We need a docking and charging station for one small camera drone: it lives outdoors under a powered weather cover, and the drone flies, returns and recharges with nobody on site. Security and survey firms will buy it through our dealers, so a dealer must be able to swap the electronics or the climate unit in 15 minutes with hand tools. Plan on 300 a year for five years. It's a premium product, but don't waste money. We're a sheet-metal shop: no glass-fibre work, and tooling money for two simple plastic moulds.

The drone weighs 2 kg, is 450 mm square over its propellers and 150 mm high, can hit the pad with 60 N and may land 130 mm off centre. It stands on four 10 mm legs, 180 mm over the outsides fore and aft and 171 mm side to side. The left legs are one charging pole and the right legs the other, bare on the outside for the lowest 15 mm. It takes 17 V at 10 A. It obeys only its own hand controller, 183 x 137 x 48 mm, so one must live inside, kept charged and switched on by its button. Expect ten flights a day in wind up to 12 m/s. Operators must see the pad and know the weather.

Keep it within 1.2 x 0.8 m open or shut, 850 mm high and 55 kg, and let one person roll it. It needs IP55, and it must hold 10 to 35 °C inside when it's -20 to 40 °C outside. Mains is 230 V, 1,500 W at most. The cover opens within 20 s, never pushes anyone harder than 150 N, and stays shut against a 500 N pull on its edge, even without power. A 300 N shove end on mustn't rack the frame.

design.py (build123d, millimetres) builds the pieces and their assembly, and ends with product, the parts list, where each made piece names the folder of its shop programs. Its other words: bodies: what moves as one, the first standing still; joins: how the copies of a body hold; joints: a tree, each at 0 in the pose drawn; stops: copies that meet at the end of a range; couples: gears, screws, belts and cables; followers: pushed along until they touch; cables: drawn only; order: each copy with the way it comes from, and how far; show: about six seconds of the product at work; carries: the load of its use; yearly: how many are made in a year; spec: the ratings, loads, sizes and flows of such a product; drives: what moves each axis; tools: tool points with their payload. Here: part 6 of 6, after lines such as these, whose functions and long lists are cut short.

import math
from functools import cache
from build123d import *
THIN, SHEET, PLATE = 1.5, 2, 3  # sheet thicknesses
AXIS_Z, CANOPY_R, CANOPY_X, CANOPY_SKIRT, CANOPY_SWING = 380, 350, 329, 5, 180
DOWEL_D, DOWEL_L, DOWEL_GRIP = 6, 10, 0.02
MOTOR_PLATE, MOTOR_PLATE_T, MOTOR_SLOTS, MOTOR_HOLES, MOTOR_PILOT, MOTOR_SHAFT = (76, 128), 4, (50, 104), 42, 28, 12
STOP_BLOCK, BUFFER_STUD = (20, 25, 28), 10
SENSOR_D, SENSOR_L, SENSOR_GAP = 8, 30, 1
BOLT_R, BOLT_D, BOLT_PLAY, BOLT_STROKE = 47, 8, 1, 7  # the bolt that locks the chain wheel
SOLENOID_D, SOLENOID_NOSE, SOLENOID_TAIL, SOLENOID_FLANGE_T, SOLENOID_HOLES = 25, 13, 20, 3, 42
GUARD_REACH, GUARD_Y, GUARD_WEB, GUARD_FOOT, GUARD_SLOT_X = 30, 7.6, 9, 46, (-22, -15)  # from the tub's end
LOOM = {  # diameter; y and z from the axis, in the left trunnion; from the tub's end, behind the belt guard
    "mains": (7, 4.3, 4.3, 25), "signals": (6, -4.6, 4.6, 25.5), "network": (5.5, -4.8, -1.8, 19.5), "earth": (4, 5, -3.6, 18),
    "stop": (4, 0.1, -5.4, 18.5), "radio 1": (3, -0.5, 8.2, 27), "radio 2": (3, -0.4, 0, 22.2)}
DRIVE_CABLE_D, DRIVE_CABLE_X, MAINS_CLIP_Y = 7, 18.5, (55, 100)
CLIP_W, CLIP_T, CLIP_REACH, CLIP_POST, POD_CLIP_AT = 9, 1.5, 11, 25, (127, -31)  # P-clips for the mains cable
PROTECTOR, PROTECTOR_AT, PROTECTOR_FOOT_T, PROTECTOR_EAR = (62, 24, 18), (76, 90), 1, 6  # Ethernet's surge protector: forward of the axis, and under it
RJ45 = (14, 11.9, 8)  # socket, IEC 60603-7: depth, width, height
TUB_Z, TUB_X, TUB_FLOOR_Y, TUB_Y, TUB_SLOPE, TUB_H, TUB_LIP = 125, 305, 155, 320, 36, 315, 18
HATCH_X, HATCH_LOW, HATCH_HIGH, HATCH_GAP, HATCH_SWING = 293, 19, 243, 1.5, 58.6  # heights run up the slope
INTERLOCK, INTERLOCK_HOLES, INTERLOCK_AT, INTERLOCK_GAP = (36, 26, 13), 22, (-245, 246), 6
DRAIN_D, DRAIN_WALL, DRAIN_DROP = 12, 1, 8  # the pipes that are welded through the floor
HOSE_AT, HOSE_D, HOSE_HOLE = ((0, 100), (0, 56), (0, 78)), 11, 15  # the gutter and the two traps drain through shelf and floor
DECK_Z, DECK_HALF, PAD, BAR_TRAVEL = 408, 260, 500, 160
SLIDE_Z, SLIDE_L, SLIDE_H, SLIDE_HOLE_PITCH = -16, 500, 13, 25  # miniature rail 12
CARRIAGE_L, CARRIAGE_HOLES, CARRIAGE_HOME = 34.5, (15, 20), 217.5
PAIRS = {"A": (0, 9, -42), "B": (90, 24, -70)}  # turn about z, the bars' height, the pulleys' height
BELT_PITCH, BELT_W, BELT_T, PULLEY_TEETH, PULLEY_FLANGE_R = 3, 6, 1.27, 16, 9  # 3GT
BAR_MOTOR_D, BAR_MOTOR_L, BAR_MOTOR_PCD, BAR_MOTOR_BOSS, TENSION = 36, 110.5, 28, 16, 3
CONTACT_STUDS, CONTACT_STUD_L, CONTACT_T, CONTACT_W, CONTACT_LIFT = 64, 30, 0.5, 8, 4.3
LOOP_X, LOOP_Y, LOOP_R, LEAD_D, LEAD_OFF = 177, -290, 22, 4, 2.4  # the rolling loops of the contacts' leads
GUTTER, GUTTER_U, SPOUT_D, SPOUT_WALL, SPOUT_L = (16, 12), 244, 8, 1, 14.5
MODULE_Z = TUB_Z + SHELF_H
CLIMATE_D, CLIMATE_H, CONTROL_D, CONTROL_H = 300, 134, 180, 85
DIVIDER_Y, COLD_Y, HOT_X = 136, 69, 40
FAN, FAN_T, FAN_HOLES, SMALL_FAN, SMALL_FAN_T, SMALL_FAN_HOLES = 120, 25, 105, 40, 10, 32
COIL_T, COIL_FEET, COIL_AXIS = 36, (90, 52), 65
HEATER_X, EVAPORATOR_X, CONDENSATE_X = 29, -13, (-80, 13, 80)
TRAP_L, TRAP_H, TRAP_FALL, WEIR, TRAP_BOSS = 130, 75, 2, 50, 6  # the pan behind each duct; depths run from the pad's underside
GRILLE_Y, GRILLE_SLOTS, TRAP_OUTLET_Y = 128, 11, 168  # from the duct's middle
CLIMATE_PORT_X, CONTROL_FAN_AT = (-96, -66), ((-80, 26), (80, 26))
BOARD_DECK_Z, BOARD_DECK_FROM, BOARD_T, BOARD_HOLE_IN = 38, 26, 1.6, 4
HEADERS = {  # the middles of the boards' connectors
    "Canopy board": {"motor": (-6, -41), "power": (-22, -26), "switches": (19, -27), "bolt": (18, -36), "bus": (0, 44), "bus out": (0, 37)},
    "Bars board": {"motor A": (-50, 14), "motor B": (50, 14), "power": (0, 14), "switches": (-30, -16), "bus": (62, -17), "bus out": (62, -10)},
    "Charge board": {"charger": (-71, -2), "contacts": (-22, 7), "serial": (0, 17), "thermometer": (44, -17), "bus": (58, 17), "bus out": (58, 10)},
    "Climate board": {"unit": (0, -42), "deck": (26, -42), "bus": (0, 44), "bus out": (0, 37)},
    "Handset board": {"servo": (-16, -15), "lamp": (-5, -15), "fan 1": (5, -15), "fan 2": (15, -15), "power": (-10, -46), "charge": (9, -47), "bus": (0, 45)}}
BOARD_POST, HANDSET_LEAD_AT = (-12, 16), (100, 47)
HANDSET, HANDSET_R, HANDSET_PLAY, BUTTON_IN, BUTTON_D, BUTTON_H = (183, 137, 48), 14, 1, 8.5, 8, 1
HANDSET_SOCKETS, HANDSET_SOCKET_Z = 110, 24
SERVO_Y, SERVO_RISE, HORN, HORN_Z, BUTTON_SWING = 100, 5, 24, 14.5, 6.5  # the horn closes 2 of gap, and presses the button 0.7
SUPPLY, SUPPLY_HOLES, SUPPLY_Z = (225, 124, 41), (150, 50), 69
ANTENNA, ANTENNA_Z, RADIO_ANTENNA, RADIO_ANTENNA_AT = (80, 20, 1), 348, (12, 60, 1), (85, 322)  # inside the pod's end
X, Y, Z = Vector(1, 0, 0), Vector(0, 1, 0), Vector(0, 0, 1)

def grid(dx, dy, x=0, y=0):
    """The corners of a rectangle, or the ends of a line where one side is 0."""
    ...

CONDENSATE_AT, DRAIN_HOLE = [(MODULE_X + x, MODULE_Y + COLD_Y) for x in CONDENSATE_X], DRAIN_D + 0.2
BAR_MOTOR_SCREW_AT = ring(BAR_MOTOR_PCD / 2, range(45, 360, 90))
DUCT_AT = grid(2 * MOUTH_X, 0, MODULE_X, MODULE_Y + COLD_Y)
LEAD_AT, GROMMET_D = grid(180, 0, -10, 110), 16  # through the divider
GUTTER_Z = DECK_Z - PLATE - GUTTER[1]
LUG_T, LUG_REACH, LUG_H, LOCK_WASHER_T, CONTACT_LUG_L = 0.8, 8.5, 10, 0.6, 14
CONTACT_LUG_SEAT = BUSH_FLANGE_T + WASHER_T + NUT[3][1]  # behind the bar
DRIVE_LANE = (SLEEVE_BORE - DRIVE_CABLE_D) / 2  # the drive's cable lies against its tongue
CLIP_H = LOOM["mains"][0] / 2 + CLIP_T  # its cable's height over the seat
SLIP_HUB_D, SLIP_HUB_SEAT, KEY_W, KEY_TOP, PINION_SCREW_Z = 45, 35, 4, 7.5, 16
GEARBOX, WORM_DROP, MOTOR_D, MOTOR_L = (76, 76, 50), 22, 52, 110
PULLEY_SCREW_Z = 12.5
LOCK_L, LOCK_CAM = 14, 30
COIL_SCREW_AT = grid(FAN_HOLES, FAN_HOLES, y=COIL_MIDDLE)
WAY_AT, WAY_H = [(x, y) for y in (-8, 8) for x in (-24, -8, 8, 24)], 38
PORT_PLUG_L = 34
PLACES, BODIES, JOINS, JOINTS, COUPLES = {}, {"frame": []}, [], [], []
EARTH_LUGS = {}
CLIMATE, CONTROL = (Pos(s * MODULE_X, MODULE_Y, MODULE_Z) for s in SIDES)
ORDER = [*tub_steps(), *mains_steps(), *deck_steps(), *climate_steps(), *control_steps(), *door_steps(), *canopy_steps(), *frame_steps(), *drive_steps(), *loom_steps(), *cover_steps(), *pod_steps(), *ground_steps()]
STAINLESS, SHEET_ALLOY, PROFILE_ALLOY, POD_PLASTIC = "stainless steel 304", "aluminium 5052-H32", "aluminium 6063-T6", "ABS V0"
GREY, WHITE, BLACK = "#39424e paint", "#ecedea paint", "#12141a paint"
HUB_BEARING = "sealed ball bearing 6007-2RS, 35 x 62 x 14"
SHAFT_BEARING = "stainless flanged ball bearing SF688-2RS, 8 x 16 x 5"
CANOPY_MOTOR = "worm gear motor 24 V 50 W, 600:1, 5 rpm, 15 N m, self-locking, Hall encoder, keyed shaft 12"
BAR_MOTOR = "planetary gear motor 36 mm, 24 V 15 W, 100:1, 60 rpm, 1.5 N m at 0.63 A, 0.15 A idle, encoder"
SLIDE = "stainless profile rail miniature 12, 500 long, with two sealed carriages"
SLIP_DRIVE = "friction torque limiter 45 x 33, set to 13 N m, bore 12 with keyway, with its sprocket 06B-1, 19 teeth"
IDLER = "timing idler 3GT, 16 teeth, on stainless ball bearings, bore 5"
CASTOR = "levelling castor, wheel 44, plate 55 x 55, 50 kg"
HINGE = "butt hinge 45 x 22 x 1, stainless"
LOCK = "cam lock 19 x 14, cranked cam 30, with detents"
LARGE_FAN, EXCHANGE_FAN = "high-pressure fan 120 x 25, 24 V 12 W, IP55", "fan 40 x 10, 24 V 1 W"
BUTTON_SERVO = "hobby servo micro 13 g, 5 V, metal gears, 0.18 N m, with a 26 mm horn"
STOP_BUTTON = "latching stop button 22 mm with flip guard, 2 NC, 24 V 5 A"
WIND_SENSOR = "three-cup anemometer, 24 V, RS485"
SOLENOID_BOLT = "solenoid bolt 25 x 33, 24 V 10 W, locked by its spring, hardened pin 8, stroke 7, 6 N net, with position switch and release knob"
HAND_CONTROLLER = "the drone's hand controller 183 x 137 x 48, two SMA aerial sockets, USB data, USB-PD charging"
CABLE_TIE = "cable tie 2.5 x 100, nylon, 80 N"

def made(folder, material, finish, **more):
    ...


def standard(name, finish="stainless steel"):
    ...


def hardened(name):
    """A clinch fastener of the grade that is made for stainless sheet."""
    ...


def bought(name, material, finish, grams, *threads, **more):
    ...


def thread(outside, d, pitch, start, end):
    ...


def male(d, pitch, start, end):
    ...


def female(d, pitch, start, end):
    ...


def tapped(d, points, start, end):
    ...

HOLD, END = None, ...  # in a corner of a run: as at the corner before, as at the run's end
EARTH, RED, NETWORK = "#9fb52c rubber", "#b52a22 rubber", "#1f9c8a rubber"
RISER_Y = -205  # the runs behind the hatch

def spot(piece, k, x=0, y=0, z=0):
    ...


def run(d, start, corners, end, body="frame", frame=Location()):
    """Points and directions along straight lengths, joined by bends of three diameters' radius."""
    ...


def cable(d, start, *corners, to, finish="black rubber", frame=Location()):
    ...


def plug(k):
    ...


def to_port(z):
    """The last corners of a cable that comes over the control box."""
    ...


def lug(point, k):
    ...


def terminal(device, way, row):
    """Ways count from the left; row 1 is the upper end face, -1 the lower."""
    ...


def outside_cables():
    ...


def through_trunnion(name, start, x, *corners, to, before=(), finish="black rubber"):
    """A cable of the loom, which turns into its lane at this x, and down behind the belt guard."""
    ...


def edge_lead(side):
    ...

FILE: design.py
def pod_cables():
    box = lambda x, y, z: spot("Junction box", 2, x, y, z)
    aerial = lambda side: spot("Hand controller", 1, side * HANDSET_SOCKETS / 2, -HANDSET[1] / 2 - 8, HANDSET_SOCKET_Z)
    radio = lambda k: spot("Radio antenna", k, z=RADIO_ANTENNA[2])
    clip = lambda k, along=0: spot("Cable clip", k, 0, along, CLIP_H)
    jack = lambda side: spot("Network protector", 1, PROTECTOR_AT[0] + side * (PROTECTOR[0] / 2 - RJ45[0]), PROTECTOR_AT[1], PROTECTOR[2] / 2)
    return [
        through_trunnion("mains", spot("Pod socket", 2, z=-8), -445, (HOLD, HOLD, clip(1).Z), tuple(clip(2, 6)), (HOLD, END, 173.5), (END, HOLD, HOLD), to=terminal("Surge protector", 2, -1),
                         before=[(HOLD, HOLD, clip(3).Z), tuple(clip(3, -6))]),
        through_trunnion("network", spot("Pod socket", 1, z=-8), -445, (HOLD, HOLD, END), (END, -30, HOLD), to=jack(-1), before=[(HOLD, HOLD, 376)], finish=NETWORK),
        cable(LOOM["network"][0], jack(1), (HOLD, -170, HOLD), (END, HOLD, HOLD), *to_port(HOLD), to=plug(1), finish=NETWORK),
        cable(4, spot("Gland", 1, z=-8), (HOLD, HOLD, 381), (END, END, HOLD), to=lug("pod", 2), finish=EARTH),
        cable(3, spot("Pod socket", 2, 7, 0, -8), (HOLD, HOLD, 375), (END, END, HOLD), to=lug("pod", 3), finish=EARTH),
        through_trunnion("earth", lug("pod", 1), -496, (HOLD, HOLD, 262), (-288, 40, 232), (HOLD, 190, HOLD), (END, HOLD, 200), (HOLD, END, HOLD), to=lug("mains", 1), before=[(HOLD, HOLD, 376)], finish=EARTH),
        through_trunnion("signals", box(5, 6, 22), -459, (HOLD, HOLD, 293), (HOLD, -160, HOLD), (END, HOLD, HOLD), *to_port(293), to=plug(2), before=[(-459, HOLD, 429)], finish="grey rubber"),
        through_trunnion("stop", spot("Stop button", 1, z=-30), -474, (HOLD, HOLD, 225), (HOLD, 168, HOLD), (HOLD, HOLD, 186), (END, HOLD, HOLD), (HOLD, END, HOLD), to=terminal("Terminals", 5, -1),
                         before=[(HOLD, HOLD, 394), (-472, -40, HOLD)], finish=RED),
        through_trunnion("radio 1", radio(1), -475, (HOLD, HOLD, END), (HOLD, -138, HOLD), (END, HOLD, HOLD), to=aerial(-1), before=[(-506, HOLD, HOLD), (HOLD, 0, HOLD)]),
        through_trunnion("radio 2", radio(2), -486, (HOLD, HOLD, END), (HOLD, -144, HOLD), (END, HOLD, HOLD), to=aerial(1), before=[(-506, HOLD, HOLD), (HOLD, -40, HOLD)]),
        cable(3, edge_lead(-1), (-404, HOLD, HOLD), (HOLD, -7.5, 371), (-430, HOLD, HOLD), (HOLD, END, 384), to=box(23, -15, 14)),
        cable(3, spot("Anemometer", 1, z=-12), (HOLD, HOLD, 422), (-455, END, HOLD), to=box(-28, 0, 22)),
        cable(3, spot("Rain sensor", 1, z=-20), (HOLD, HOLD, 414), (-455, END, HOLD), to=box(28, -6, 22)),
        cable(3, spot("Antenna", 1, 14, 0, ANTENNA[2]), (-460, HOLD, HOLD), to=box(-14, 6, 22)),
        cable(3, spot("Sounder", 1, z=-10), (HOLD, HOLD, END), (END, HOLD, HOLD), to=box(-35, -6, 11)),
        *(cable(3, spot("Proximity switch", k, z=-SENSOR_L), (-404, HOLD, HOLD), (HOLD, s * 11.5, HOLD), (-430, HOLD, HOLD), to=box(-s * 11, -15, 14)) for k, s in ((5, -1), (6, 1)))]


def mains_cables():
    supply = lambda k: spot("Supply", 1, SUPPLY[0] / 2 - 9, 9.5 * k, SUPPLY[2] - 13)
    brown, blue = "#6b4226 rubber", "#2a5fb0 rubber"
    strap = tuple((EARTH_LUGS["rear cover"][0] * Pos(LUG_REACH, 0, LUG_H + 25)).position)
    loop = lambda start, z, end, finish: cable(3, start, (HOLD, HOLD, z), (END, END, HOLD), to=end, finish=finish)
    over_rail = lambda d, k, y, z, end, finish: cable(d, supply(k), (HOLD, y, HOLD), (END, HOLD, z), (HOLD, END, HOLD), to=end, finish=finish)
    return [
        loop(terminal("Surge protector", 3, 1), 290, terminal("Breaker", 1, 1), brown),
        loop(terminal("Surge protector", 2, 1), 295, terminal("Breaker", 2, 1), blue),
        cable(3, terminal("Surge protector", 1, 1), (HOLD, HOLD, 292), (HOLD, 160, HOLD), (END, END, HOLD), to=lug("mains", 3), finish=EARTH),
        *(cable(3, terminal("Breaker", way, -1), (HOLD, HOLD, 185), (HOLD, y, HOLD), (END, HOLD, END), to=supply(k), finish=finish) for way, y, k, finish in ((1, 99, 3, brown), (2, 103, 4, blue))),
        over_rail(3, 2, 95, 272, lug("mains", 2), EARTH),
        over_rail(4, -1, 90, 282, terminal("Terminals", 6, 1), RED),
        over_rail(4, 0, 90, 284, terminal("Terminals", 5, 1), "black rubber"),
        loop(lug("mains", 4), 192, lug("shelf", 1), EARTH),
        cable(3, lug("shelf", 2), (HOLD, HOLD, 215), strap, to=lug("rear cover", 1), finish=EARTH),
        loop(terminal("Contactor", 3, 1), 290, terminal("Terminals", 1, 1), RED),
        loop(terminal("Contactor", 3, -1), 186, terminal("Terminals", 1, -1), RED),
        loop(terminal("Contactor", 1, -1), 181, terminal("Terminals", 3, -1), blue),  # the coil's two cores
        cable(4, spot("Hatch switch", 1, -INTERLOCK[0] / 2, 0, 6), (-283, HOLD, HOLD), (-291.5, -170, 215), (HOLD, 165, HOLD), (HOLD, HOLD, 180), (END, HOLD, HOLD), (HOLD, END, HOLD),
              to=terminal("Terminals", 7, -1), finish=RED),
        cable(8, terminal("Terminals", 3, 1), (HOLD, HOLD, 294), (-11, 95, HOLD), (HOLD, -155, HOLD), (END, HOLD, HOLD), *to_port(294), to=plug(6)),
        cable(8, terminal("Terminals", 8, 1), (HOLD, HOLD, 294), (11.5, HOLD, HOLD), (HOLD, 95, 284), (HOLD, RISER_Y, HOLD), (END, HOLD, HOLD), (HOLD, HOLD, END), to=spot("Port plug", 2, z=PORT_PLUG_L)),
        cable(6, plug(8), (HOLD, RISER_Y - 7, HOLD), (END, HOLD, HOLD), to=spot("Port plug", 1, z=PORT_PLUG_L), finish="grey rubber")]


OVERHEAD_Z = 322  # runs that cross over the hand controller


def motor_cables():
    canopy = spot("Canopy motor", 1, -GEARBOX[0] / 2 - MOTOR_L, -WORM_DROP, -MOTOR_D / 2 - 0.5)
    box, guard_y = lambda x, y, z: spot("Junction box", 1, x, y, z), GUARD_Y - DRIVE_CABLE_D / 2
    return [
        cable(6, canopy, (HOLD, 169, HOLD), (HOLD, HOLD, 235), (HOLD, END, END), to=box(0, -15, 11)),
        cable(4, spot("Bolt solenoid", 1, 0, -SOLENOID_D / 2, 12), (HOLD, HOLD, 340), (HOLD, -112, END), (END, HOLD, HOLD), to=box(27, 0, 22)),
        cable(3, edge_lead(1), (END, HOLD, HOLD), (HOLD, -115, END), to=box(12, 9, 22)),
        cable(DRIVE_CABLE_D, box(25, -15, 11), (408, HOLD, HOLD), (HOLD, DRIVE_LANE, HOLD), (HOLD, HOLD, AXIS_Z + 0.8), (370, HOLD, HOLD), (325, guard_y, AXIS_Z + 4), (TUB_X - DRIVE_CABLE_X, HOLD, HOLD),
              (HOLD, HOLD, 306), (2, HOLD, HOLD), (HOLD, -165, HOLD), (END, RISER_Y, HOLD), (HOLD, HOLD, END), to=plug(10)),
        cable(5, spot("Bar motor", 1, z=-BAR_MOTOR_L), (HOLD, -120, HOLD), (END, HOLD, HOLD), (HOLD, HOLD, OVERHEAD_Z), *to_port(OVERHEAD_Z), to=plug(3)),
        cable(5, spot("Bar motor", 2, z=-BAR_MOTOR_L), (END, HOLD, HOLD), *to_port(HOLD), to=plug(9))]


def contact_cables():
    for k, (s, body) in enumerate(((1, "bars A"), (-1, "opposite bar A"))):
        start = spot("Contact lug", k + 1, CONTACT_LUG_L, 0, LEAD_OFF - CONTACT_LUG_SEAT)
        moving = run(LEAD_D, start, [(HOLD, LOOP_Y, HOLD)], (s * (LOOP_X + BAR_TRAVEL / 2 - 3), LOOP_Y, start.Z), body)
        fixed = run(LEAD_D, (s * LOOP_X, LOOP_Y, start.Z - 2 * LOOP_R), [(s * 205, HOLD, HOLD), (HOLD, HOLD, 331), (END, HOLD, HOLD), *to_port(331)], plug(7) + X * 2.1 * s)
        yield {"d": LEAD_D, "finish": (RED, "black rubber")[k], "through": moving + fixed}


def deck_cables():
    way = lambda k: spot("Distribution box", 1, *WAY_AT[k - 1], WAY_H)
    switch = lambda k: spot("Proximity switch", k, z=-SENSOR_L)
    return [
        cable(3, switch(3), (END, HOLD, HOLD), (HOLD, END, HOLD), to=way(1)),
        cable(3, switch(2), (HOLD, 200, HOLD), (END, HOLD, HOLD), (HOLD, END, HOLD), to=way(2)),
        cable(3, switch(1), (HOLD, 192, HOLD), (END, HOLD, HOLD), (HOLD, END, HOLD), to=way(3)),
        cable(3, spot("Smoke sensor", 1, -35, 0, 13), (-60, HOLD, HOLD), (HOLD, HOLD, 352), (END, END, HOLD), to=way(4)),
        cable(3, switch(4), (END, END, HOLD), to=way(5)),
        cable(3, spot("Water probe", 1, z=8), (HOLD, HOLD, 195), (-268, -20, 205), (HOLD, 30, 211), (HOLD, HOLD, 304), (-240, HOLD, HOLD), (HOLD, HOLD, 336), (END, HOLD, HOLD), (HOLD, END, HOLD), to=way(6)),
        cable(3, spot("Fill lamp", 1, z=-24), (HOLD, HOLD, 400), (-20, HOLD, HOLD), (HOLD, HOLD, 326), (HOLD, 40, HOLD), (END, END, HOLD), to=way(7)),
        cable(3, spot("Thermometer", 1, z=-40), (HOLD, HOLD, 350), (END, END, HOLD), to=way(8)),
        cable(6, spot("Distribution box", 1, 0, 17, 11), (HOLD, 10, HOLD), (END, HOLD, HOLD), (HOLD, HOLD, OVERHEAD_Z), *to_port(OVERHEAD_Z), to=plug(4), finish="grey rubber"),
        cable(4, spot("Camera", 1, z=-24), (HOLD, HOLD, 328), (END, 180, HOLD), *to_port(328), to=plug(5), finish=NETWORK)]


def control_cables():
    port = lambda k, aside=0, up=0: spot("Port", len(CLIMATE_PORT_X) + k, aside, up, -10)
    header = lambda name, key: spot(name, 1, *HEADERS[name][key], BOARD_T + 1)
    gateway, charger = lambda x, y=-40: spot("Gateway", 1, x, y, 18), lambda x: spot("Charger", 1, x, -42, BOARD_T)
    handset, (hole_x, hole_y) = lambda y, z: spot("Hand controller", 1, HANDSET[0] / 2, y, z), HANDSET_LEAD_AT
    lead = lambda d, start, end, *corners: cable(d, start, *corners, to=end, frame=CONTROL)
    upper = lambda d, start, z, end: lead(d, start, end, (HOLD, 22, HOLD), (HOLD, 38, z), (END, END, HOLD))
    across = lambda d, start, z, end: lead(d, start, end, (HOLD, 22, HOLD), (HOLD, 38, z), (END, 66, HOLD), (HOLD, 78, END))
    lower = lambda d, start, z, end: lead(d, start, end, (HOLD, 22.5, HOLD), (HOLD, HOLD, z), (END, END, HOLD))
    loop = lambda start, z, end, d=3: lead(d, start, end, (HOLD, HOLD, z), (END, END, HOLD))
    through_lid = lambda key, z, dx, dy, end, *corners: lead(2, header("Handset board", key), end, (HOLD, HOLD, z), (hole_x + dx - 8, 20, HOLD), (HOLD, HOLD, 58), (hole_x + dx, hole_y + dy, 72), *corners)
    fan = lambda k: lead(2, header("Handset board", f"fan {k}"), spot("Small fan", 1 + k), (HOLD, HOLD, 16 + 3 * k), (HOLD, 15, HOLD), (END, HOLD, END))
    return [
        across(4, port(1), 81, gateway(-23)), across(3, port(2, 2), 77, gateway(-15)), upper(3, port(2, -2), 73, header("Canopy board", "switches")),
        lead(4, port(3), header("Bars board", "motor A"), (HOLD, 21, HOLD), (END, 40, 62), (END, END, HOLD)), lead(3, port(4, 0, -3), header("Bars board", "switches"), (HOLD, 20, HOLD), (END, END, HOLD)),
        across(3, port(4, 3.2), 73, gateway(-7)), lower(3, port(4, -3.2), 34, header("Charge board", "thermometer")), upper(3, port(4, 0, 3), 69, header("Climate board", "deck")),
        across(4, port(5), 69, gateway(1)),
        upper(3, port(6, -1.6, 2), 65, header("Canopy board", "power")), upper(3, port(6, -4.8), 61, header("Bars board", "power")), across(3, port(6, 1.6, 2), 65, gateway(9)),
        lower(4, port(6, 5.2), 30, charger(32)), lower(4, port(7), 25, header("Charge board", "contacts")),
        loop(charger(-62), 32, header("Charge board", "charger")), loop(charger(46), 21, header("Charge board", "serial")),
        upper(4, port(8), 78, header("Climate board", "unit")), upper(4, port(9), 62, header("Bars board", "motor B")), upper(4, port(10, -1.5), 61, header("Canopy board", "motor")),
        upper(3, port(10, 2.5), 58, header("Canopy board", "bolt")), lead(3, port(6, 0, -3), header("Handset board", "power"), (HOLD, 19.5, HOLD), (HOLD, HOLD, 20), (60, HOLD, HOLD), (END, END, HOLD)),
        lead(3, gateway(-20, 40), header("Canopy board", "bus"), (HOLD, 177, HOLD), (END, END, HOLD)),
        loop(header("Canopy board", "bus out"), 62, header("Climate board", "bus")), loop(header("Climate board", "bus out"), 60, header("Bars board", "bus out")),
        lead(3, header("Bars board", "bus"), header("Charge board", "bus"), (HOLD, HOLD, 59), (HOLD, 14, HOLD), (HOLD, HOLD, 28), (END, END, HOLD)),
        loop(header("Charge board", "bus out"), 35.8, header("Handset board", "bus")), fan(1), fan(2),
        lead(3, gateway(20), handset(-42, 30), (HOLD, hole_y + 3, HOLD), (HOLD, HOLD, END)),  # USB
        through_lid("charge", 26, -3, -1.5, handset(-46.5, 24), (HOLD, HOLD, END)),
        through_lid("lamp", 29, 0, -3.5, spot("Light sensor", 1, 6, 0, 3), (HOLD, HOLD, END), (78, END, HOLD)),
        through_lid("servo", 32, 3.5, -1, spot("Servo", 1, -12, 0, -15.9), (HOLD, HOLD, END), (END, 70, HOLD))]


def climate_cables():
    signals, power = (spot("Port", k, z=-10) for k in (1, 2))
    (heater_x, _), (hole_x, hole_z) = LEAD_AT
    lead = lambda d, start, end, *corners: cable(d, start, *corners, to=end, frame=CLIMATE)
    inverter = spot("Compressor", 1, -14, -30, 80)
    return [
        lead(4, power, inverter - X * 15 + Y * 5, (HOLD, 40, HOLD), (hole_x, 90, hole_z + 2.6), (END, END, HOLD)),
        lead(5, inverter + X * 8, spot("Heater", 1, 8, 49, hole_z - THIN), (HOLD, HOLD, END), (heater_x, HOLD, HOLD), (HOLD, END, HOLD)),  # power and switching
        lead(3, signals, inverter - X * 12 - Y * 4, (HOLD, 40, HOLD), (hole_x + 2.5, 90, hole_z - 2), (HOLD, END, HOLD)),
        lead(3, signals - X * 3.2, (HOT_X - FAN / 2, CLIMATE_D - 8, hole_z - 2), (HOLD, 40, HOLD), (hole_x - 2.5, 90, END), (HOLD, END, HOLD)),
        lead(3, signals + X * 3.2, (EVAPORATOR_X - COIL_T / 2 - FAN_T, 24, 108), (HOLD, END, HOLD), (HOLD, HOLD, END)),
        lead(2, signals - Z * 3, spot("Small fan", 1), (HOLD, 22, HOLD), (END, HOLD, END))]


CABLES = [*outside_cables(), *pod_cables(), *mains_cables(), *motor_cables(), *contact_cables(), *deck_cables(), *control_cables(), *climate_cables()]
COIL_THREADS = [thread(False, 4, 0.7, (x, COIL_T / 2, z), (x, COIL_T / 2 - 6, z)) for x, z in COIL_SCREW_AT]

product = {
    "name": "Drone dock with a rotating canopy",
    "yearly": 300,
    "pieces": {
        "Pedestal wall": made("pedestal_wall", STAINLESS, GREY),
        "Pedestal band": made("pedestal_band", STAINLESS, GREY),
        "Cover frame": made("cover_frame", STAINLESS, GREY),
        "Base rail": made("base_rail", STAINLESS, GREY),
        "Gusset": made("gusset", STAINLESS, GREY),
        "Ground clip": made("ground_clip", STAINLESS, GREY),
        "Right cover": made("right_cover", SHEET_ALLOY, GREY),
        "Left cover": made("left_cover", SHEET_ALLOY, GREY),
        "Castor pad": made("castor_pad", SHEET_ALLOY, "aluminium"),
        "Canopy skin": made("canopy_skin", SHEET_ALLOY, WHITE),
        "Canopy end": made("canopy_end", SHEET_ALLOY, WHITE),
        "Canopy rib": made("canopy_rib", SHEET_ALLOY, WHITE),
        "Pod hood": made("pod_hood", POD_PLASTIC, WHITE),
        "Pod end": made("pod_end", POD_PLASTIC, WHITE),
        "Pod hook": made("pod_hook", POD_PLASTIC, WHITE),
        "Pod chassis": made("pod_chassis", SHEET_ALLOY, WHITE),
        "Rim": made("rim", SHEET_ALLOY, WHITE),
        "Canopy inner skin": made("canopy_inner_skin", SHEET_ALLOY, "aluminium"),
        "Tub shell": made("tub_shell", SHEET_ALLOY, BLACK),
        "Tub end": made("tub_end", SHEET_ALLOY, BLACK),
        "Hatch frame": made("hatch_frame", SHEET_ALLOY, BLACK),
        "Hatch": made("hatch", SHEET_ALLOY, BLACK),
        "Rear cover": made("rear_cover", SHEET_ALLOY, BLACK),
        "Shelf": made("shelf", SHEET_ALLOY, BLACK),
        "Intake wall": made("intake_wall", SHEET_ALLOY, BLACK),
        "Condensate pipe": made("condensate_pipe", PROFILE_ALLOY, BLACK),
        "Drain pipe": made("drain_pipe", PROFILE_ALLOY, BLACK),
        "Filter frame": made("filter_frame", SHEET_ALLOY, BLACK),
        "Ledge": made("ledge", SHEET_ALLOY, BLACK),
        "Lead shelf": made("lead_shelf", SHEET_ALLOY, BLACK),
        "Belt guard": made("belt_guard", SHEET_ALLOY, "aluminium"),
        "Guide bar": made("guide_bar", PROFILE_ALLOY, BLACK),
        "Exhaust duct": made("exhaust_duct", PROFILE_ALLOY, BLACK),
        "Trunnion": made("trunnion", STAINLESS, "stainless steel"),
        "Level arm": made("level_arm", STAINLESS, "stainless steel"),
        "Trunnion flange": made("trunnion_flange", STAINLESS, "stainless steel"),
        "Drive bridge": made("drive_bridge", STAINLESS, "stainless steel"),
        "Idle bridge": made("idle_bridge", STAINLESS, "stainless steel"),
        "Motor plate": made("motor_plate", STAINLESS, "stainless steel"),
        "Stop cam": made("stop_cam", STAINLESS, "stainless steel"),
        "Stop block": made("stop_block", STAINLESS, "stainless steel"),
        "Cross shaft": made("cross_shaft", STAINLESS, "stainless steel"),
        "Hub": made("hub", "aluminium 6061-T6", "aluminium"),
        "Deck": made("deck", SHEET_ALLOY, "#2f6fb5 paint"),
        "Gutter": made("gutter", PROFILE_ALLOY, "aluminium"),
        "Outlet gutter": made("outlet_gutter", PROFILE_ALLOY, "aluminium"),
        "Spout": made("spout", PROFILE_ALLOY, "aluminium"),
        "Kerb": made("kerb", "rubber EPDM", "black rubber"),
        "Duct mouth": made("duct_mouth", PROFILE_ALLOY, "aluminium"),
        "Charging bar": made("charging_bar", PROFILE_ALLOY, "black anodised aluminium"),
        "Centring bar": made("centring_bar", PROFILE_ALLOY, "black anodised aluminium"),
        "Hatch rib": made("hatch_rib", PROFILE_ALLOY, "black anodised aluminium"),
        "Hatch post": made("hatch_post", PROFILE_ALLOY, "black anodised aluminium"),
        "Short carriage plate": made("short_carriage_plate", SHEET_ALLOY, "aluminium"),
        "Long carriage plate": made("long_carriage_plate", SHEET_ALLOY, "aluminium"),
        "Climate tray": made("climate_tray", SHEET_ALLOY, "aluminium"),
        "Climate lid": made("climate_lid", SHEET_ALLOY, "aluminium"),
        "Divider": made("divider", SHEET_ALLOY, "aluminium"),
        "Discharge pipe": made("discharge_pipe", "copper", "copper"),
        "Suction pipe": made("suction_pipe", "copper", "copper"),
        "Control tray": made("control_tray", SHEET_ALLOY, "aluminium"),
        "Control lid": made("control_lid", SHEET_ALLOY, "aluminium"),
        "Board deck": made("board_deck", SHEET_ALLOY, "aluminium"),
        "Mains plate": made("mains_plate", SHEET_ALLOY, "aluminium"),
        "Rail bracket": made("rail_bracket", SHEET_ALLOY, "aluminium"),
        "Mains roof": made("mains_roof", SHEET_ALLOY, "aluminium"),
        "Servo bracket": made("servo_bracket", SHEET_ALLOY, "aluminium"),
        "Baffle": made("baffle", "silicone", "#b5482f rubber"),
        "Hub seal": made("hub_seal", "felt", "grey felt"),
        "Long wiper": made("long_wiper", "foam", "dark grey foam"),
        "End wiper": made("end_wiper", "foam", "dark grey foam"),
        "Canopy liner": made("canopy_liner", "foam", "dark grey foam"),
        "End liner": made("end_liner", "foam", "dark grey foam"),
        "Hatch liner": made("hatch_liner", "foam", "dark grey foam"),
        "Cover gasket": made("cover_gasket", "foam", "dark grey foam"),
        "Rear gasket": made("rear_gasket", "foam", "dark grey foam"),
        "Pod gasket": made("pod_gasket", "foam", "dark grey foam"),
        "Pod seal": made("pod_seal", "foam", "dark grey foam"),
        "Inlet filter": made("inlet_filter", "foam", "dark grey foam"),
        "Outlet filter": made("outlet_filter", "foam", "dark grey foam"),
        "Exhaust gasket": made("exhaust_gasket", "foam", "dark grey foam"),
        "Duct gasket": made("duct_gasket", "foam", "dark grey foam"),
        "Lid gasket": made("lid_gasket", "foam", "dark grey foam"),
        "Fan collar": made("fan_collar", "foam", "dark grey foam"),

        "Hub wiper": made("hub_wiper", "foam", "dark grey foam"),
        "Belt clamp": made("belt_clamp", "PA12", "black plastic"),
        "Loom sleeve": made("loom_sleeve", "PA12", "black plastic"),
        "Air duct": made("air_duct", "ABS", "black plastic"),
        "Cradle": made("cradle", "ABS", "black plastic"),
        "Insulator": made("insulator", "acetal (POM)", "black plastic"),
        "Contact": made("contact", "phosphor bronze", "gold", flexible=True),
        "Canopy board": made("canopy_board", "FR4", "green plastic"),
        "Bars board": made("bars_board", "FR4", "green plastic"),
        "Charge board": made("charge_board", "FR4", "green plastic"),
        "Climate board": made("climate_board", "FR4", "green plastic"),
        "Handset board": made("handset_board", "FR4", "green plastic"),
        "Bar motor screw": standard("ISO7380 M3x8"),
        "Carriage screw": standard("ISO7380 M3x6"),
        "Board screw": standard("ISO7380 M3x6"),
        "Board deck screw": standard("ISO7380 M3x6"),
        "Hinge screw": standard("ISO7380 M3x5"),
        "Bar screw": standard("ISO7380 M3x10"),
        "Small fan screw": standard("ISO7380 M3x16"),
        "Supply screw": standard("ISO7380 M4x5"),
        "Panel screw": standard("ISO7380 M4x8"),
        "Base screw": standard("ISO7380 M4x8", GREY),
        "Hood screw": standard("ISO7380 M4x8"),
        "Module screw": standard("ISO7380 M4x10"),
        "Handle screw": standard("ISO7380 M4x10"),
        "Rear screw": standard("ISO7380 M4x10"),
        "Filter screw": standard("ISO7380 M4x10"),
        "Solenoid screw": standard("ISO7380 M4x10"),
        "Fan screw": standard("ISO7380 M4x30"),
        "Gusset screw": standard("ISO7380 M5x8"),
        "Ground clip screw": standard("ISO7380 M5x8", GREY),
        "Deck screw": standard("ISO7380 M5x10"),
        "Pod screw": standard("ISO7380 M5x10"),
        "Motor screw": standard("ISO7380 M5x12"),
        "Wheel screw": standard("ISO7380 M5x12"),
        "Idler screw": standard("ISO7380 M5x25"),
        "Trunnion screw": standard("ISO7380 M6x16"),
        "Servo screw": standard("ISO4762 M2x6"),
        "Target screw": standard("ISO4762 M4x6"),
        "Rail screw": standard("ISO4762 M3x10"),
        "Stop screw": standard("ISO4762 M3x14"),
        "Motor plate screw": standard("ISO4762 M6x12"),
        "Cover screw": standard("ISO10642 M3x8", GREY),
        "Hub screw": standard("ISO10642 M5x12"),
        "Pulley set screw": standard("ISO4026 M3x6"),
        "Pinion set screw": standard("ISO4026 M5x12"),
        "Clamp screw": standard("TAPPING 2.9x9.5"),
        "Lid screw": standard("TAPPING 2.9x6.5"),
        "Castor bolt": standard("ISO4017 M6x25"),
        "Stud nut": standard("ISO10511 M3"),
        "Contact nut": standard("ISO4032 M3", "brass"),
        "Mains nut": standard("ISO4032 M4"),
        "Earth nut": standard("ISO4032 M4"),
        "Climate nut": standard("ISO10511 M4"),
        "Clip nut": standard("ISO10511 M4"),
        "Idler nut": standard("ISO7040 M5"),
        "Castor nut": standard("ISO7040 M6"),
        "Bridge nut": standard("ISO7040 M6"),
        "Switch nut": standard("ISO4035 M8x1"),
        "Contact washer": standard("ISO7089 M3"),
        "Spring washer": standard("DIN137 M3"),
        "Dowel": standard(f"ISO2338 {DOWEL_D}x{DOWEL_L}"),
        "Hinge nut": standard("CLINCH M3"),
        "Rail clinch nut": standard("CLINCH M3"),
        "Module nut": standard("CLINCH M3"),
        "Tub nut": standard("CLINCH M4"),
        "Base nut": hardened("CLINCH M4"),
        "Pod nut": standard("CLINCH M4"),
        "Roof nut": standard("CLINCH M4"),
        "Handle nut": standard("CLINCH M4"),
        "Solenoid nut": hardened("CLINCH M4"),
        "Ledge nut": standard("CLINCH M5"),
        "Gusset nut": hardened("CLINCH M5"),
        "Ground clip nut": hardened("CLINCH M5"),
        "Hub clinch nut": standard("CLINCH M5"),
        "Pod clinch nut": standard("CLINCH M5"),
        "Trunnion clinch nut": standard("CLINCH M6"),
        "Probe nut": standard("CLINCH M6"),
        "Motor clinch nut": hardened("CLINCH M6"),
        "Deck stud": standard("STUD M3x10"),
        "Box stud": hardened("STUD M3x10"),
        "Mains stud": standard("STUD M4x8"),
        "Coil stud": standard("STUD M4x10"),
        "Earth stud": standard("STUD M4x10"),
        "Clip stud": standard("STUD M4x12"),
        "Compressor stud": standard("STUD M4x15"),
        "Bridge stud": hardened("STUD M6x15"),
        "Standoff": standard("STANDOFF M3x8"),
        "Contact stud": bought("weld stud M3 x 30, ISO 13918 PT, brass", "brass C260", "brass", 1.5, male(3, 0.5, -1.5, -CONTACT_STUD_L)),
        "Thermometer nut": bought("hex lock nut M12x1, 15 across flats, 2.5 high", "brass", "nickel", 1.5, female(12, 1, 0, 2.5)),
        "Gland nut": bought("hex lock nut M12x1.5, 15 across flats, 2.8 high", "brass", "nickel", 1.7, female(12, 1.5, 0, 2.8)),
        "Port nut": bought("hex lock nut M16x1, 19 across flats, 2.5 high", "brass", "nickel", 2.3, female(16, 1, 0, 2.5)),
        "Lock nut": bought("hex lock nut M19x1, 22 across flats, 2.5 high", "brass", "nickel", 2.7, female(19, 1, 0, 2.5)),
        "Porthole nut": bought("hex lock nut M20x1.5, 24 across flats, 3 high", "brass", "nickel", 4.5, female(20, 1.5, 0, 3)),
        "Button nut": bought("hex lock nut M22x1, 26 across flats, 2.5 high", "brass", "nickel", 4, female(22, 1, 0, 2.5)),
        "Socket nut": bought("hex lock nut M24x1.5, 29 across flats, 3 high", "brass", "nickel", 6, female(24, 1.5, 0, 3)),
        "Trunnion nut": bought("slotted lock nut KM6, M30x1.5", "stainless steel 304", "stainless steel", 43, female(30, 1.5, 0, 7)),
        "Circlip": bought("external circlip DIN 471 35 x 1.5", "stainless spring steel 301", "stainless steel", 4, flexible=True),
        "Lip seal": bought("radial shaft seal 40 x 62 x 7 NBR", "rubber NBR", "black rubber", 18),
        "Hub bearing outer": bought(HUB_BEARING, "bearing steel", "steel", 72),
        "Hub bearing inner": bought(HUB_BEARING, "bearing steel", "steel", 80),
        "Shaft bearing outer": bought(SHAFT_BEARING, "stainless steel 440C", "stainless steel", 3),
        "Shaft bearing inner": bought(SHAFT_BEARING, "stainless steel 440C", "stainless steel", 1.4),
        "Shim": bought("shim ring 8 x 10.4 x 1", "stainless steel 304", "stainless steel", 0.3),
        "Cover spacer": bought("spacer 3.2 x 5 x 2", "aluminium 6061", "aluminium", 0.06),
        "Rear spacer": bought("spacer 4.3 x 7 x 2", "aluminium 6061", "aluminium", 0.13),
        "Pod spacer": bought("spacer 5.3 x 8 x 2", "aluminium 6061", "aluminium", 0.15),
        "Filter spacer": bought("spacer 4.3 x 7 x 3.5", "aluminium 6061", "aluminium", 0.2),
        "Clip post": bought("hexagon spacer M4 x 25, 7 across flats, tapped through", "brass", "nickel", 6.5, female(4, 0.7, 0, CLIP_POST)),
        "Cable clip": bought("rubber-lined P-clip DIN 3016 for 7 mm, 9 wide, hole for M4", "stainless steel 304", "stainless steel", 3),
        "Bar tie": bought(CABLE_TIE, "PA6", "black plastic", 0.25, flexible=True),
        "Shelf tie": bought(CABLE_TIE, "PA6", "black plastic", 0.15, flexible=True),
        "Hose tie": bought(CABLE_TIE, "PA6", "black plastic", 0.15, flexible=True),
        "Loom tie": bought(CABLE_TIE, "PA6", "black plastic", 0.25, flexible=True),
        "Loom guard tie": bought(CABLE_TIE, "PA6", "black plastic", 0.25, flexible=True),
        "Drive cable tie": bought(CABLE_TIE, "PA6", "black plastic", 0.15, flexible=True),
        "Drive guard tie": bought(CABLE_TIE, "PA6", "black plastic", 0.15, flexible=True),
        "Capillary tie": bought(CABLE_TIE, "PA6", "black plastic", 0.1, flexible=True),
        "Coil tie": bought(CABLE_TIE, "PA6", "black plastic", 0.15, flexible=True),
        "Tie mount": bought("self-adhesive cable tie mount 13 x 13, nylon", "PA6", "black plastic", 0.4),
        "Strap": bought("hook-and-loop strap 20 wide, with an eyelet at each end", "PA6", "black plastic", 5, flexible=True),
        "Contact lug": bought("insulated crimp ring terminal M3, 1.5 mm2", "copper", "tin", 0.8),
        "Stop sleeve": bought("spacer sleeve 3.2 x 5.4 x 4.5", "brass", "nickel", 0.6),
        "Insulating bush": bought("nylon insulating bush M3 x 16", "PA6", "white plastic", 0.5),
        "Earth lug": bought("crimp ring terminal M4, 2.5 mm2, bent up", "copper", "tin", 1),
        "Lock washer": bought("toothed lock washer DIN 6797 A 4.3", "stainless spring steel 301", "stainless steel", 0.1),
        "Grommet": bought("rubber grommet 16 x 12 x 1.5", "rubber EPDM", "black rubber", 0.8),
        "Hose grommet": bought("rubber grommet 15 x 11 x 2", "rubber EPDM", "black rubber", 0.8),
        "Drain": bought("push-on duckbill valve for a 12 mm pipe, opens at 10 mm of water", "rubber EPDM", "black rubber", 1.1),
        "Breather": bought("push-in membrane vent for a 5 mm hole, IP67", "rubber EPDM", "black rubber", 0.1),
        "Hose": bought("silicone hose 8 x 11, 330 long", "silicone", "grey rubber", 17),
        "Long trap hose": bought("silicone hose 8 x 11, 375 long", "silicone", "grey rubber", 19),
        "Short trap hose": bought("silicone hose 8 x 11, 250 long", "silicone", "grey rubber", 13),
        "Elbow": bought("hose elbow 8 mm with a collar, for gluing", "ABS", "black plastic", 0.8),
        "Hatch gasket": bought("hollow D seal 8 x 4, EPDM sponge, self-adhesive, 1.54 m", "foam", "black rubber", 10),
        "Handle": bought("bridge handle, holes 94 apart, for M4", "PA6-GF30", "black plastic", 30),
        "Buffer": bought("rubber buffer 20 x 10, steel-faced, one stud M6 x 10", "rubber NR", "black rubber", 12, male(6, 1, 0, -BUFFER_STUD)),
        "Chain wheel": bought("plate sprocket 06B-1, 38 teeth, bored 56, six holes on 73, one of 9 for the bolt", "steel C45", "zinc steel", 305),
        "Pinion": bought(SLIP_DRIVE, "steel C45", "zinc steel", 65),
        "Slip hub": bought(SLIP_DRIVE, "steel C45", "zinc steel", 300, thread(False, 5, 0.8, (KEY_TOP, 0, PINION_SCREW_Z), (SLIP_HUB_D / 2 - 2.5, 0, PINION_SCREW_Z))),
        "Chain": bought("roller chain 06B-1, 66 links", "steel", "nickel", 260),
        "Canopy motor": bought(CANOPY_MOTOR, "aluminium and steel", "dark grey paint", 1900, *tapped(5, grid(MOTOR_HOLES, MOTOR_HOLES), 0, -10)),
        "Canopy motor shaft": bought(CANOPY_MOTOR, "steel C45", "steel", 45),
        "Bolt solenoid": bought(SOLENOID_BOLT, "steel", "zinc steel", 105),
        "Canopy bolt": bought(SOLENOID_BOLT, "stainless steel 440C", "stainless steel", 30),
        "Sensing edge": bought("miniature sensing edge 8 x 6, self-adhesive, 0.63 m, 15 N, 8k2 end resistor, lead at the back", "TPE", "black rubber", 26),
        "Proximity switch": bought("inductive proximity switch M8 x 1, 2 mm on all metals (factor 1), PNP, 24 V", "brass", "nickel", 12, male(8, 1, -1, 2 - SENSOR_L)),
        "Slide rail": bought(SLIDE, "stainless steel 440C", "stainless steel", 325),
        "Carriage": bought(SLIDE, "stainless steel 440C", "stainless steel", 34, *tapped(3, grid(*CARRIAGE_HOLES), SLIDE_H, SLIDE_H - 3.5)),
        "Bar motor": bought(BAR_MOTOR, "steel and zinc", "steel", 409, *tapped(3, BAR_MOTOR_SCREW_AT, 0, -7)),
        "Bar motor shaft": bought(BAR_MOTOR, "steel C45", "steel", 11),
        "Pulley": bought("timing pulley 3GT, 16 teeth, 6 mm belt, bore 8", "aluminium 6061", "aluminium", 6.5, thread(False, 3, 0.5, (0, 4, PULLEY_SCREW_Z), (0, PULLEY_FLANGE_R, PULLEY_SCREW_Z))),
        "Idler": bought(IDLER, "aluminium 6061", "aluminium", 3.2),
        "Idler axle": bought(IDLER, "stainless steel 440C", "stainless steel", 3),
        "Belt": bought("timing belt round-tooth 3 mm (3GT), 6 wide, endless, 996 long, 332 teeth, 120 N working", "rubber", "black rubber", 14, flexible=True),
        "Castor plate": bought(CASTOR, "zinc steel", "zinc steel", 130),
        "Castor body": bought(CASTOR, "aluminium A380", "#c9c8bd paint", 150),
        "Castor wheel": bought(CASTOR, "PA6", "black plastic", 32),
        "Castor foot": bought(CASTOR, "rubber NBR", "black rubber", 50),
        "Castor thumb wheel": bought(CASTOR, "PA6", "#8a2f25 plastic", 14),
        "Fixed leaf": bought(HINGE, "stainless steel 304", "stainless steel", 7),
        "Moving leaf": bought(HINGE, "stainless steel 304", "stainless steel", 5),
        "Lock barrel": bought(LOCK, "stainless steel 304", "stainless steel", 17, male(19, 1, 0, -LOCK_L)),
        "Lock cam": bought(LOCK, "stainless steel 304", "stainless steel", 22),
        "Fan": bought(LARGE_FAN, "PBT-GF30", "black plastic", 110),
        "Fan rotor": bought(LARGE_FAN, "PBT-GF30", "black plastic", 45),
        "Small fan": bought(EXCHANGE_FAN, "PBT-GF30", "black plastic", 10),
        "Small fan rotor": bought(EXCHANGE_FAN, "PBT-GF30", "black plastic", 5),
        "Evaporator": bought("finned tube evaporator 120 x 120 x 36 with fan shroud, drip foot and thermistor", "copper, aluminium fins", "aluminium", 380, *COIL_THREADS),
        "Condenser": bought("finned tube condenser 120 x 120 x 36 with fan shroud, foot and thermistor", "copper, aluminium fins", "aluminium", 380, *COIL_THREADS),
        "Drier": bought("filter-drier 16 x 75 for R134a, 6 mm in, capillary out, with service valve", "copper", "copper", 45),
        "Capillary": bought("capillary tube 2 x 0.8 bore, 1.2 m, coiled", "copper", "copper", 28),
        "Pipe seal": bought("sealing mastic, non-setting", "rubber", "grey rubber", 6),
        "Corner bead": bought("neutral-cure silicone sealant", "silicone", "grey rubber", 2.5),
        "Coil putty": bought("butyl damping mastic, non-setting", "rubber", "black rubber", 5),
        "Heater": bought("PTC air heater 24 V 400 W with electronic switch, thermostat and thermal fuse", "aluminium", "aluminium", 280),
        "Compressor": bought("miniature rotary compressor 24 V 200 W, R134a, with inverter, 1800 to 4500 rpm", "steel", "black paint", 900),
        "Charger": bought("DC charger module, 24 V in, 0 to 20 V, 0 to 15 A, constant current and voltage, RS485", "aluminium", "aluminium", 350),
        "Gateway": bought("edge computer 24 V 8 W: two Ethernet, 4G, USB host, CAN, two RS485", "aluminium", "#2a9fd6 paint", 150),
        "Supply": bought("enclosed power supply 24 V 600 W, 25 A, 100 to 240 V in, 225 x 124 x 41", "aluminium", "aluminium", 980, *tapped(4, grid(*SUPPLY_HOLES), 0, 4)),
        "Mounting rail": bought("top-hat rail 35 x 7.5, 226 long", "zinc steel", "zinc steel", 75),
        "Breaker": bought("two-pole circuit breaker 230 V C10 with 30 mA residual-current trip and automatic recloser, rail clip", "PA6 V0", "white plastic", 350),
        "Surge protector": bought("surge protector 275 V 40 kA, feed-through, rail clip", "PA6 V0", "white plastic", 190),
        "Network protector": bought("in-line surge protector for gigabit Ethernet, 1.5 kA, two shielded RJ45 sockets, earthed by its foot", "aluminium", "aluminium", 45),
        "Contactor": bought("DC contactor 25 A, coil 24 V, rail clip", "PA6 V0", "#2a7fc6 plastic", 170),
        "Terminals": bought("fused terminal blocks 32 A, eight ways, rail clip", "PA6 V0", "grey plastic", 100),
        "Junction box": bought("terminal box 24 V, sixteen ways, with cable entries", "PA6", "black plastic", 60),
        "Distribution box": bought("sensor distribution box 24 V, eight four-pole M8 sockets, with plugs", "PA6", "black plastic", 100),
        "Hatch switch": bought("coded magnetic safety switch 36 x 26 x 13, 24 V 0.5 A, closed within 8 mm of its magnet", "PBT-GF30", "#b52a22 plastic", 25),
        "Hatch magnet": bought("coded magnet for a safety switch, 36 x 26 x 13", "PBT-GF30", "#b52a22 plastic", 25),
        "Smoke sensor": bought("smoke, temperature and humidity sensor, 24 V, RS485", "ABS V0", "white plastic", 55),
        "Camera": bought("network dome camera 24 V, 1920 x 1080, 150 degrees, tilting lens, M20", "aluminium", "black plastic", 25, male(20, 1.5, 0, -24)),
        "Fill lamp": bought("LED dome lamp 24 V 2 W, warm and cool white, M20", "PC", "white plastic", 15, male(20, 1.5, 0, -24)),
        "Thermometer": bought("infrared thermometer M12 x 1, 24 V", "stainless steel 304", "stainless steel", 25, male(12, 1, 0, -40)),
        "Water probe": bought("water level probe M6, 24 V", "stainless steel 304", "stainless steel", 12, male(6, 1, 0, -8)),
        "Port": bought("circular panel socket M16, keyed, with an insert for 25 A, signals or Ethernet", "zinc", "nickel", 10, male(16, 1, 0, -10), male(15, 1, 1.5, 7)),
        "Port plug": bought("circular cable plug M16, keyed, with an insert for 25 A, signals or Ethernet", "zinc", "nickel", 18, female(15, 1, 1.5, 7)),
        "Hand controller": bought(HAND_CONTROLLER, "PC-ABS", "dark grey plastic", 680),
        "Power button": bought(HAND_CONTROLLER, "PC-ABS", "black plastic", 0.2),
        "Servo": bought(BUTTON_SERVO, "PA6-GF30", "black plastic", 12.7),
        "Servo horn": bought(BUTTON_SERVO, "acetal (POM)", "white plastic", 1),
        "Light sensor": bought("stick-on photoresistor 3.3 V, 12 x 10 x 5", "ABS", "black plastic", 1),
        "Pod socket": bought("sealed circular panel socket M24, keyed, 250 V 16 A or RJ45", "PA6 V0", "black plastic", 22, male(24, 1.5, 0, -8), male(22, 1.5, 3, 15)),
        "Pod plug": bought("sealed circular cable plug M24, keyed, 250 V 16 A or RJ45", "PA6 V0", "black plastic", 45, female(22, 1.5, 3, 15)),
        "Stop button": bought(STOP_BUTTON, "stainless steel 304", "stainless steel", 35, male(22, 1, 0, -30)),
        "Stop guard": bought(STOP_BUTTON, "PC", "#e0b416 plastic", 7),
        "Gland": bought("cable gland M12 for a 4 mm lead", "PA6", "black plastic", 5, male(12, 1.5, 0, -8)),
        "Sounder": bought("piezo sounder 24 V 20 mA, 90 dB, M12 stud", "ASA", "white plastic", 15, male(12, 1.5, 0, -10)),
        "Antenna": bought("flat antenna 4G, self-adhesive, 80 x 20", "FR4", "black plastic", 3),
        "Radio antenna": bought("flat dipole antenna 2.4 and 5.8 GHz, self-adhesive, 60 x 12", "FR4", "black plastic", 1.5),
        "Anemometer": bought(WIND_SENSOR, "aluminium", "aluminium", 60, male(12, 1.5, 0, -12)),
        "Anemometer cups": bought(WIND_SENSOR, "aluminium", "aluminium", 10),
        "Rain sensor": bought("optical rain sensor, M20, 24 V, RS485", "PC", "#c8bfae plastic", 47, male(20, 1.5, 0, -20)),
    },
    "bodies": BODIES,
    "joins": JOINS,
    "joints": JOINTS,
    "couples": COUPLES,
    "stops": [
        {"joint": "canopy", "at": 0, "between": ["Stop cam-1", "Buffer-1"]},
        {"joint": "canopy", "at": CANOPY_SWING, "between": ["Stop cam-1", "Buffer-2"]},
        {"joint": "hatch", "at": HATCH_SWING, "between": ["Hatch-1", "Base rail-2"]},
    ],
    "followers": [{"joint": "power button", "between": ["Power button-1", "Servo horn-1"], "toward": -1}],
    "drives": [  # the slip hub sets the canopy's peak, the drivers' current limits the bars'; each motor drives through its chain or belts
        {"joint": "canopy", "by": ["Canopy motor-1", "Canopy motor shaft-1"], "rated": 26, "peak": 26, "speed": 15, "brake": True},  # the worm locks itself, with no brake of its own
        {"joint": "bolt", "by": ["Bolt solenoid-1", "Canopy bolt-1"], "rated": 6, "peak": 6, "speed": 100, "brake": False},
        *({"joint": f"bars {pair}", "by": [f"Bar motor-{k}", f"Bar motor shaft-{k}"], "rated": 90, "peak": 100, "speed": 25, "brake": False} for k, pair in enumerate(PAIRS, 1)),  # for both bars together
        {"joint": "button", "by": ["Servo-1", "Servo horn-1"], "rated": 0.06, "peak": 0.18, "speed": 400, "brake": False},
    ],
    "tools": [{"on": "Deck-1", "at": [0, 0, DECK_Z], "payload_kg": 2}],
    "carries": [{"on": ["Deck-1"], "newtons": 60}],  # a 2 kg drone that lands hard
    "cables": CABLES,
    "order": ORDER,
    "show": [
        {"move": {"button": BUTTON_SWING, "bolt": BOLT_STROKE}, "seconds": 0.2},
        {"move": {"canopy": CANOPY_SWING, "button": 0}, "seconds": 2.3},
        {"move": {"bars B": BAR_TRAVEL, "wind": 720}, "seconds": 1},  # B first, so that the contacts meet the legs square on
        {"move": {"bars A": BAR_TRAVEL, "wind": 1440}, "seconds": 1},
        {"move": {"canopy": 0}, "seconds": 2},
        {"move": {"bolt": 0}, "seconds": 0.1},
    ],
    "spec": {
        "size": [None, 2 * CANOPY_R, None],
        "grams": 55000, "volts": 230, "ip": 55, "hot": {"Heater-1": 120},
        "watts": 1500,
        "loads": [{"joint": "canopy", "newton_metres": 30}],  # the most that slip hub or driver lets through, with 15% of scatter
        "flows": [  # the pad's rain, from the gutter and the two traps; the condensate
            {"of": "water", "bar": 0, "in": [0, GUTTER_U, GUTTER_Z], "out": [*HOSE_AT[0], TUB_Z], "bore": SPOUT_D - 2 * SPOUT_WALL},
            *({"of": "water", "bar": 0, "in": [x, y + TRAP_OUTLET_Y, DECK_Z - PLATE - TRAP_H], "out": [*drop, TUB_Z], "bore": SPOUT_D - 2 * SPOUT_WALL} for (x, y), drop in zip(DUCT_AT, HOSE_AT[1:])),
            *({"of": "water", "bar": 0, "in": [*point, MODULE_Z + 1], "out": [*point, TUB_Z - DRAIN_DROP], "bore": 6} for point in CONDENSATE_AT)],
    },
}
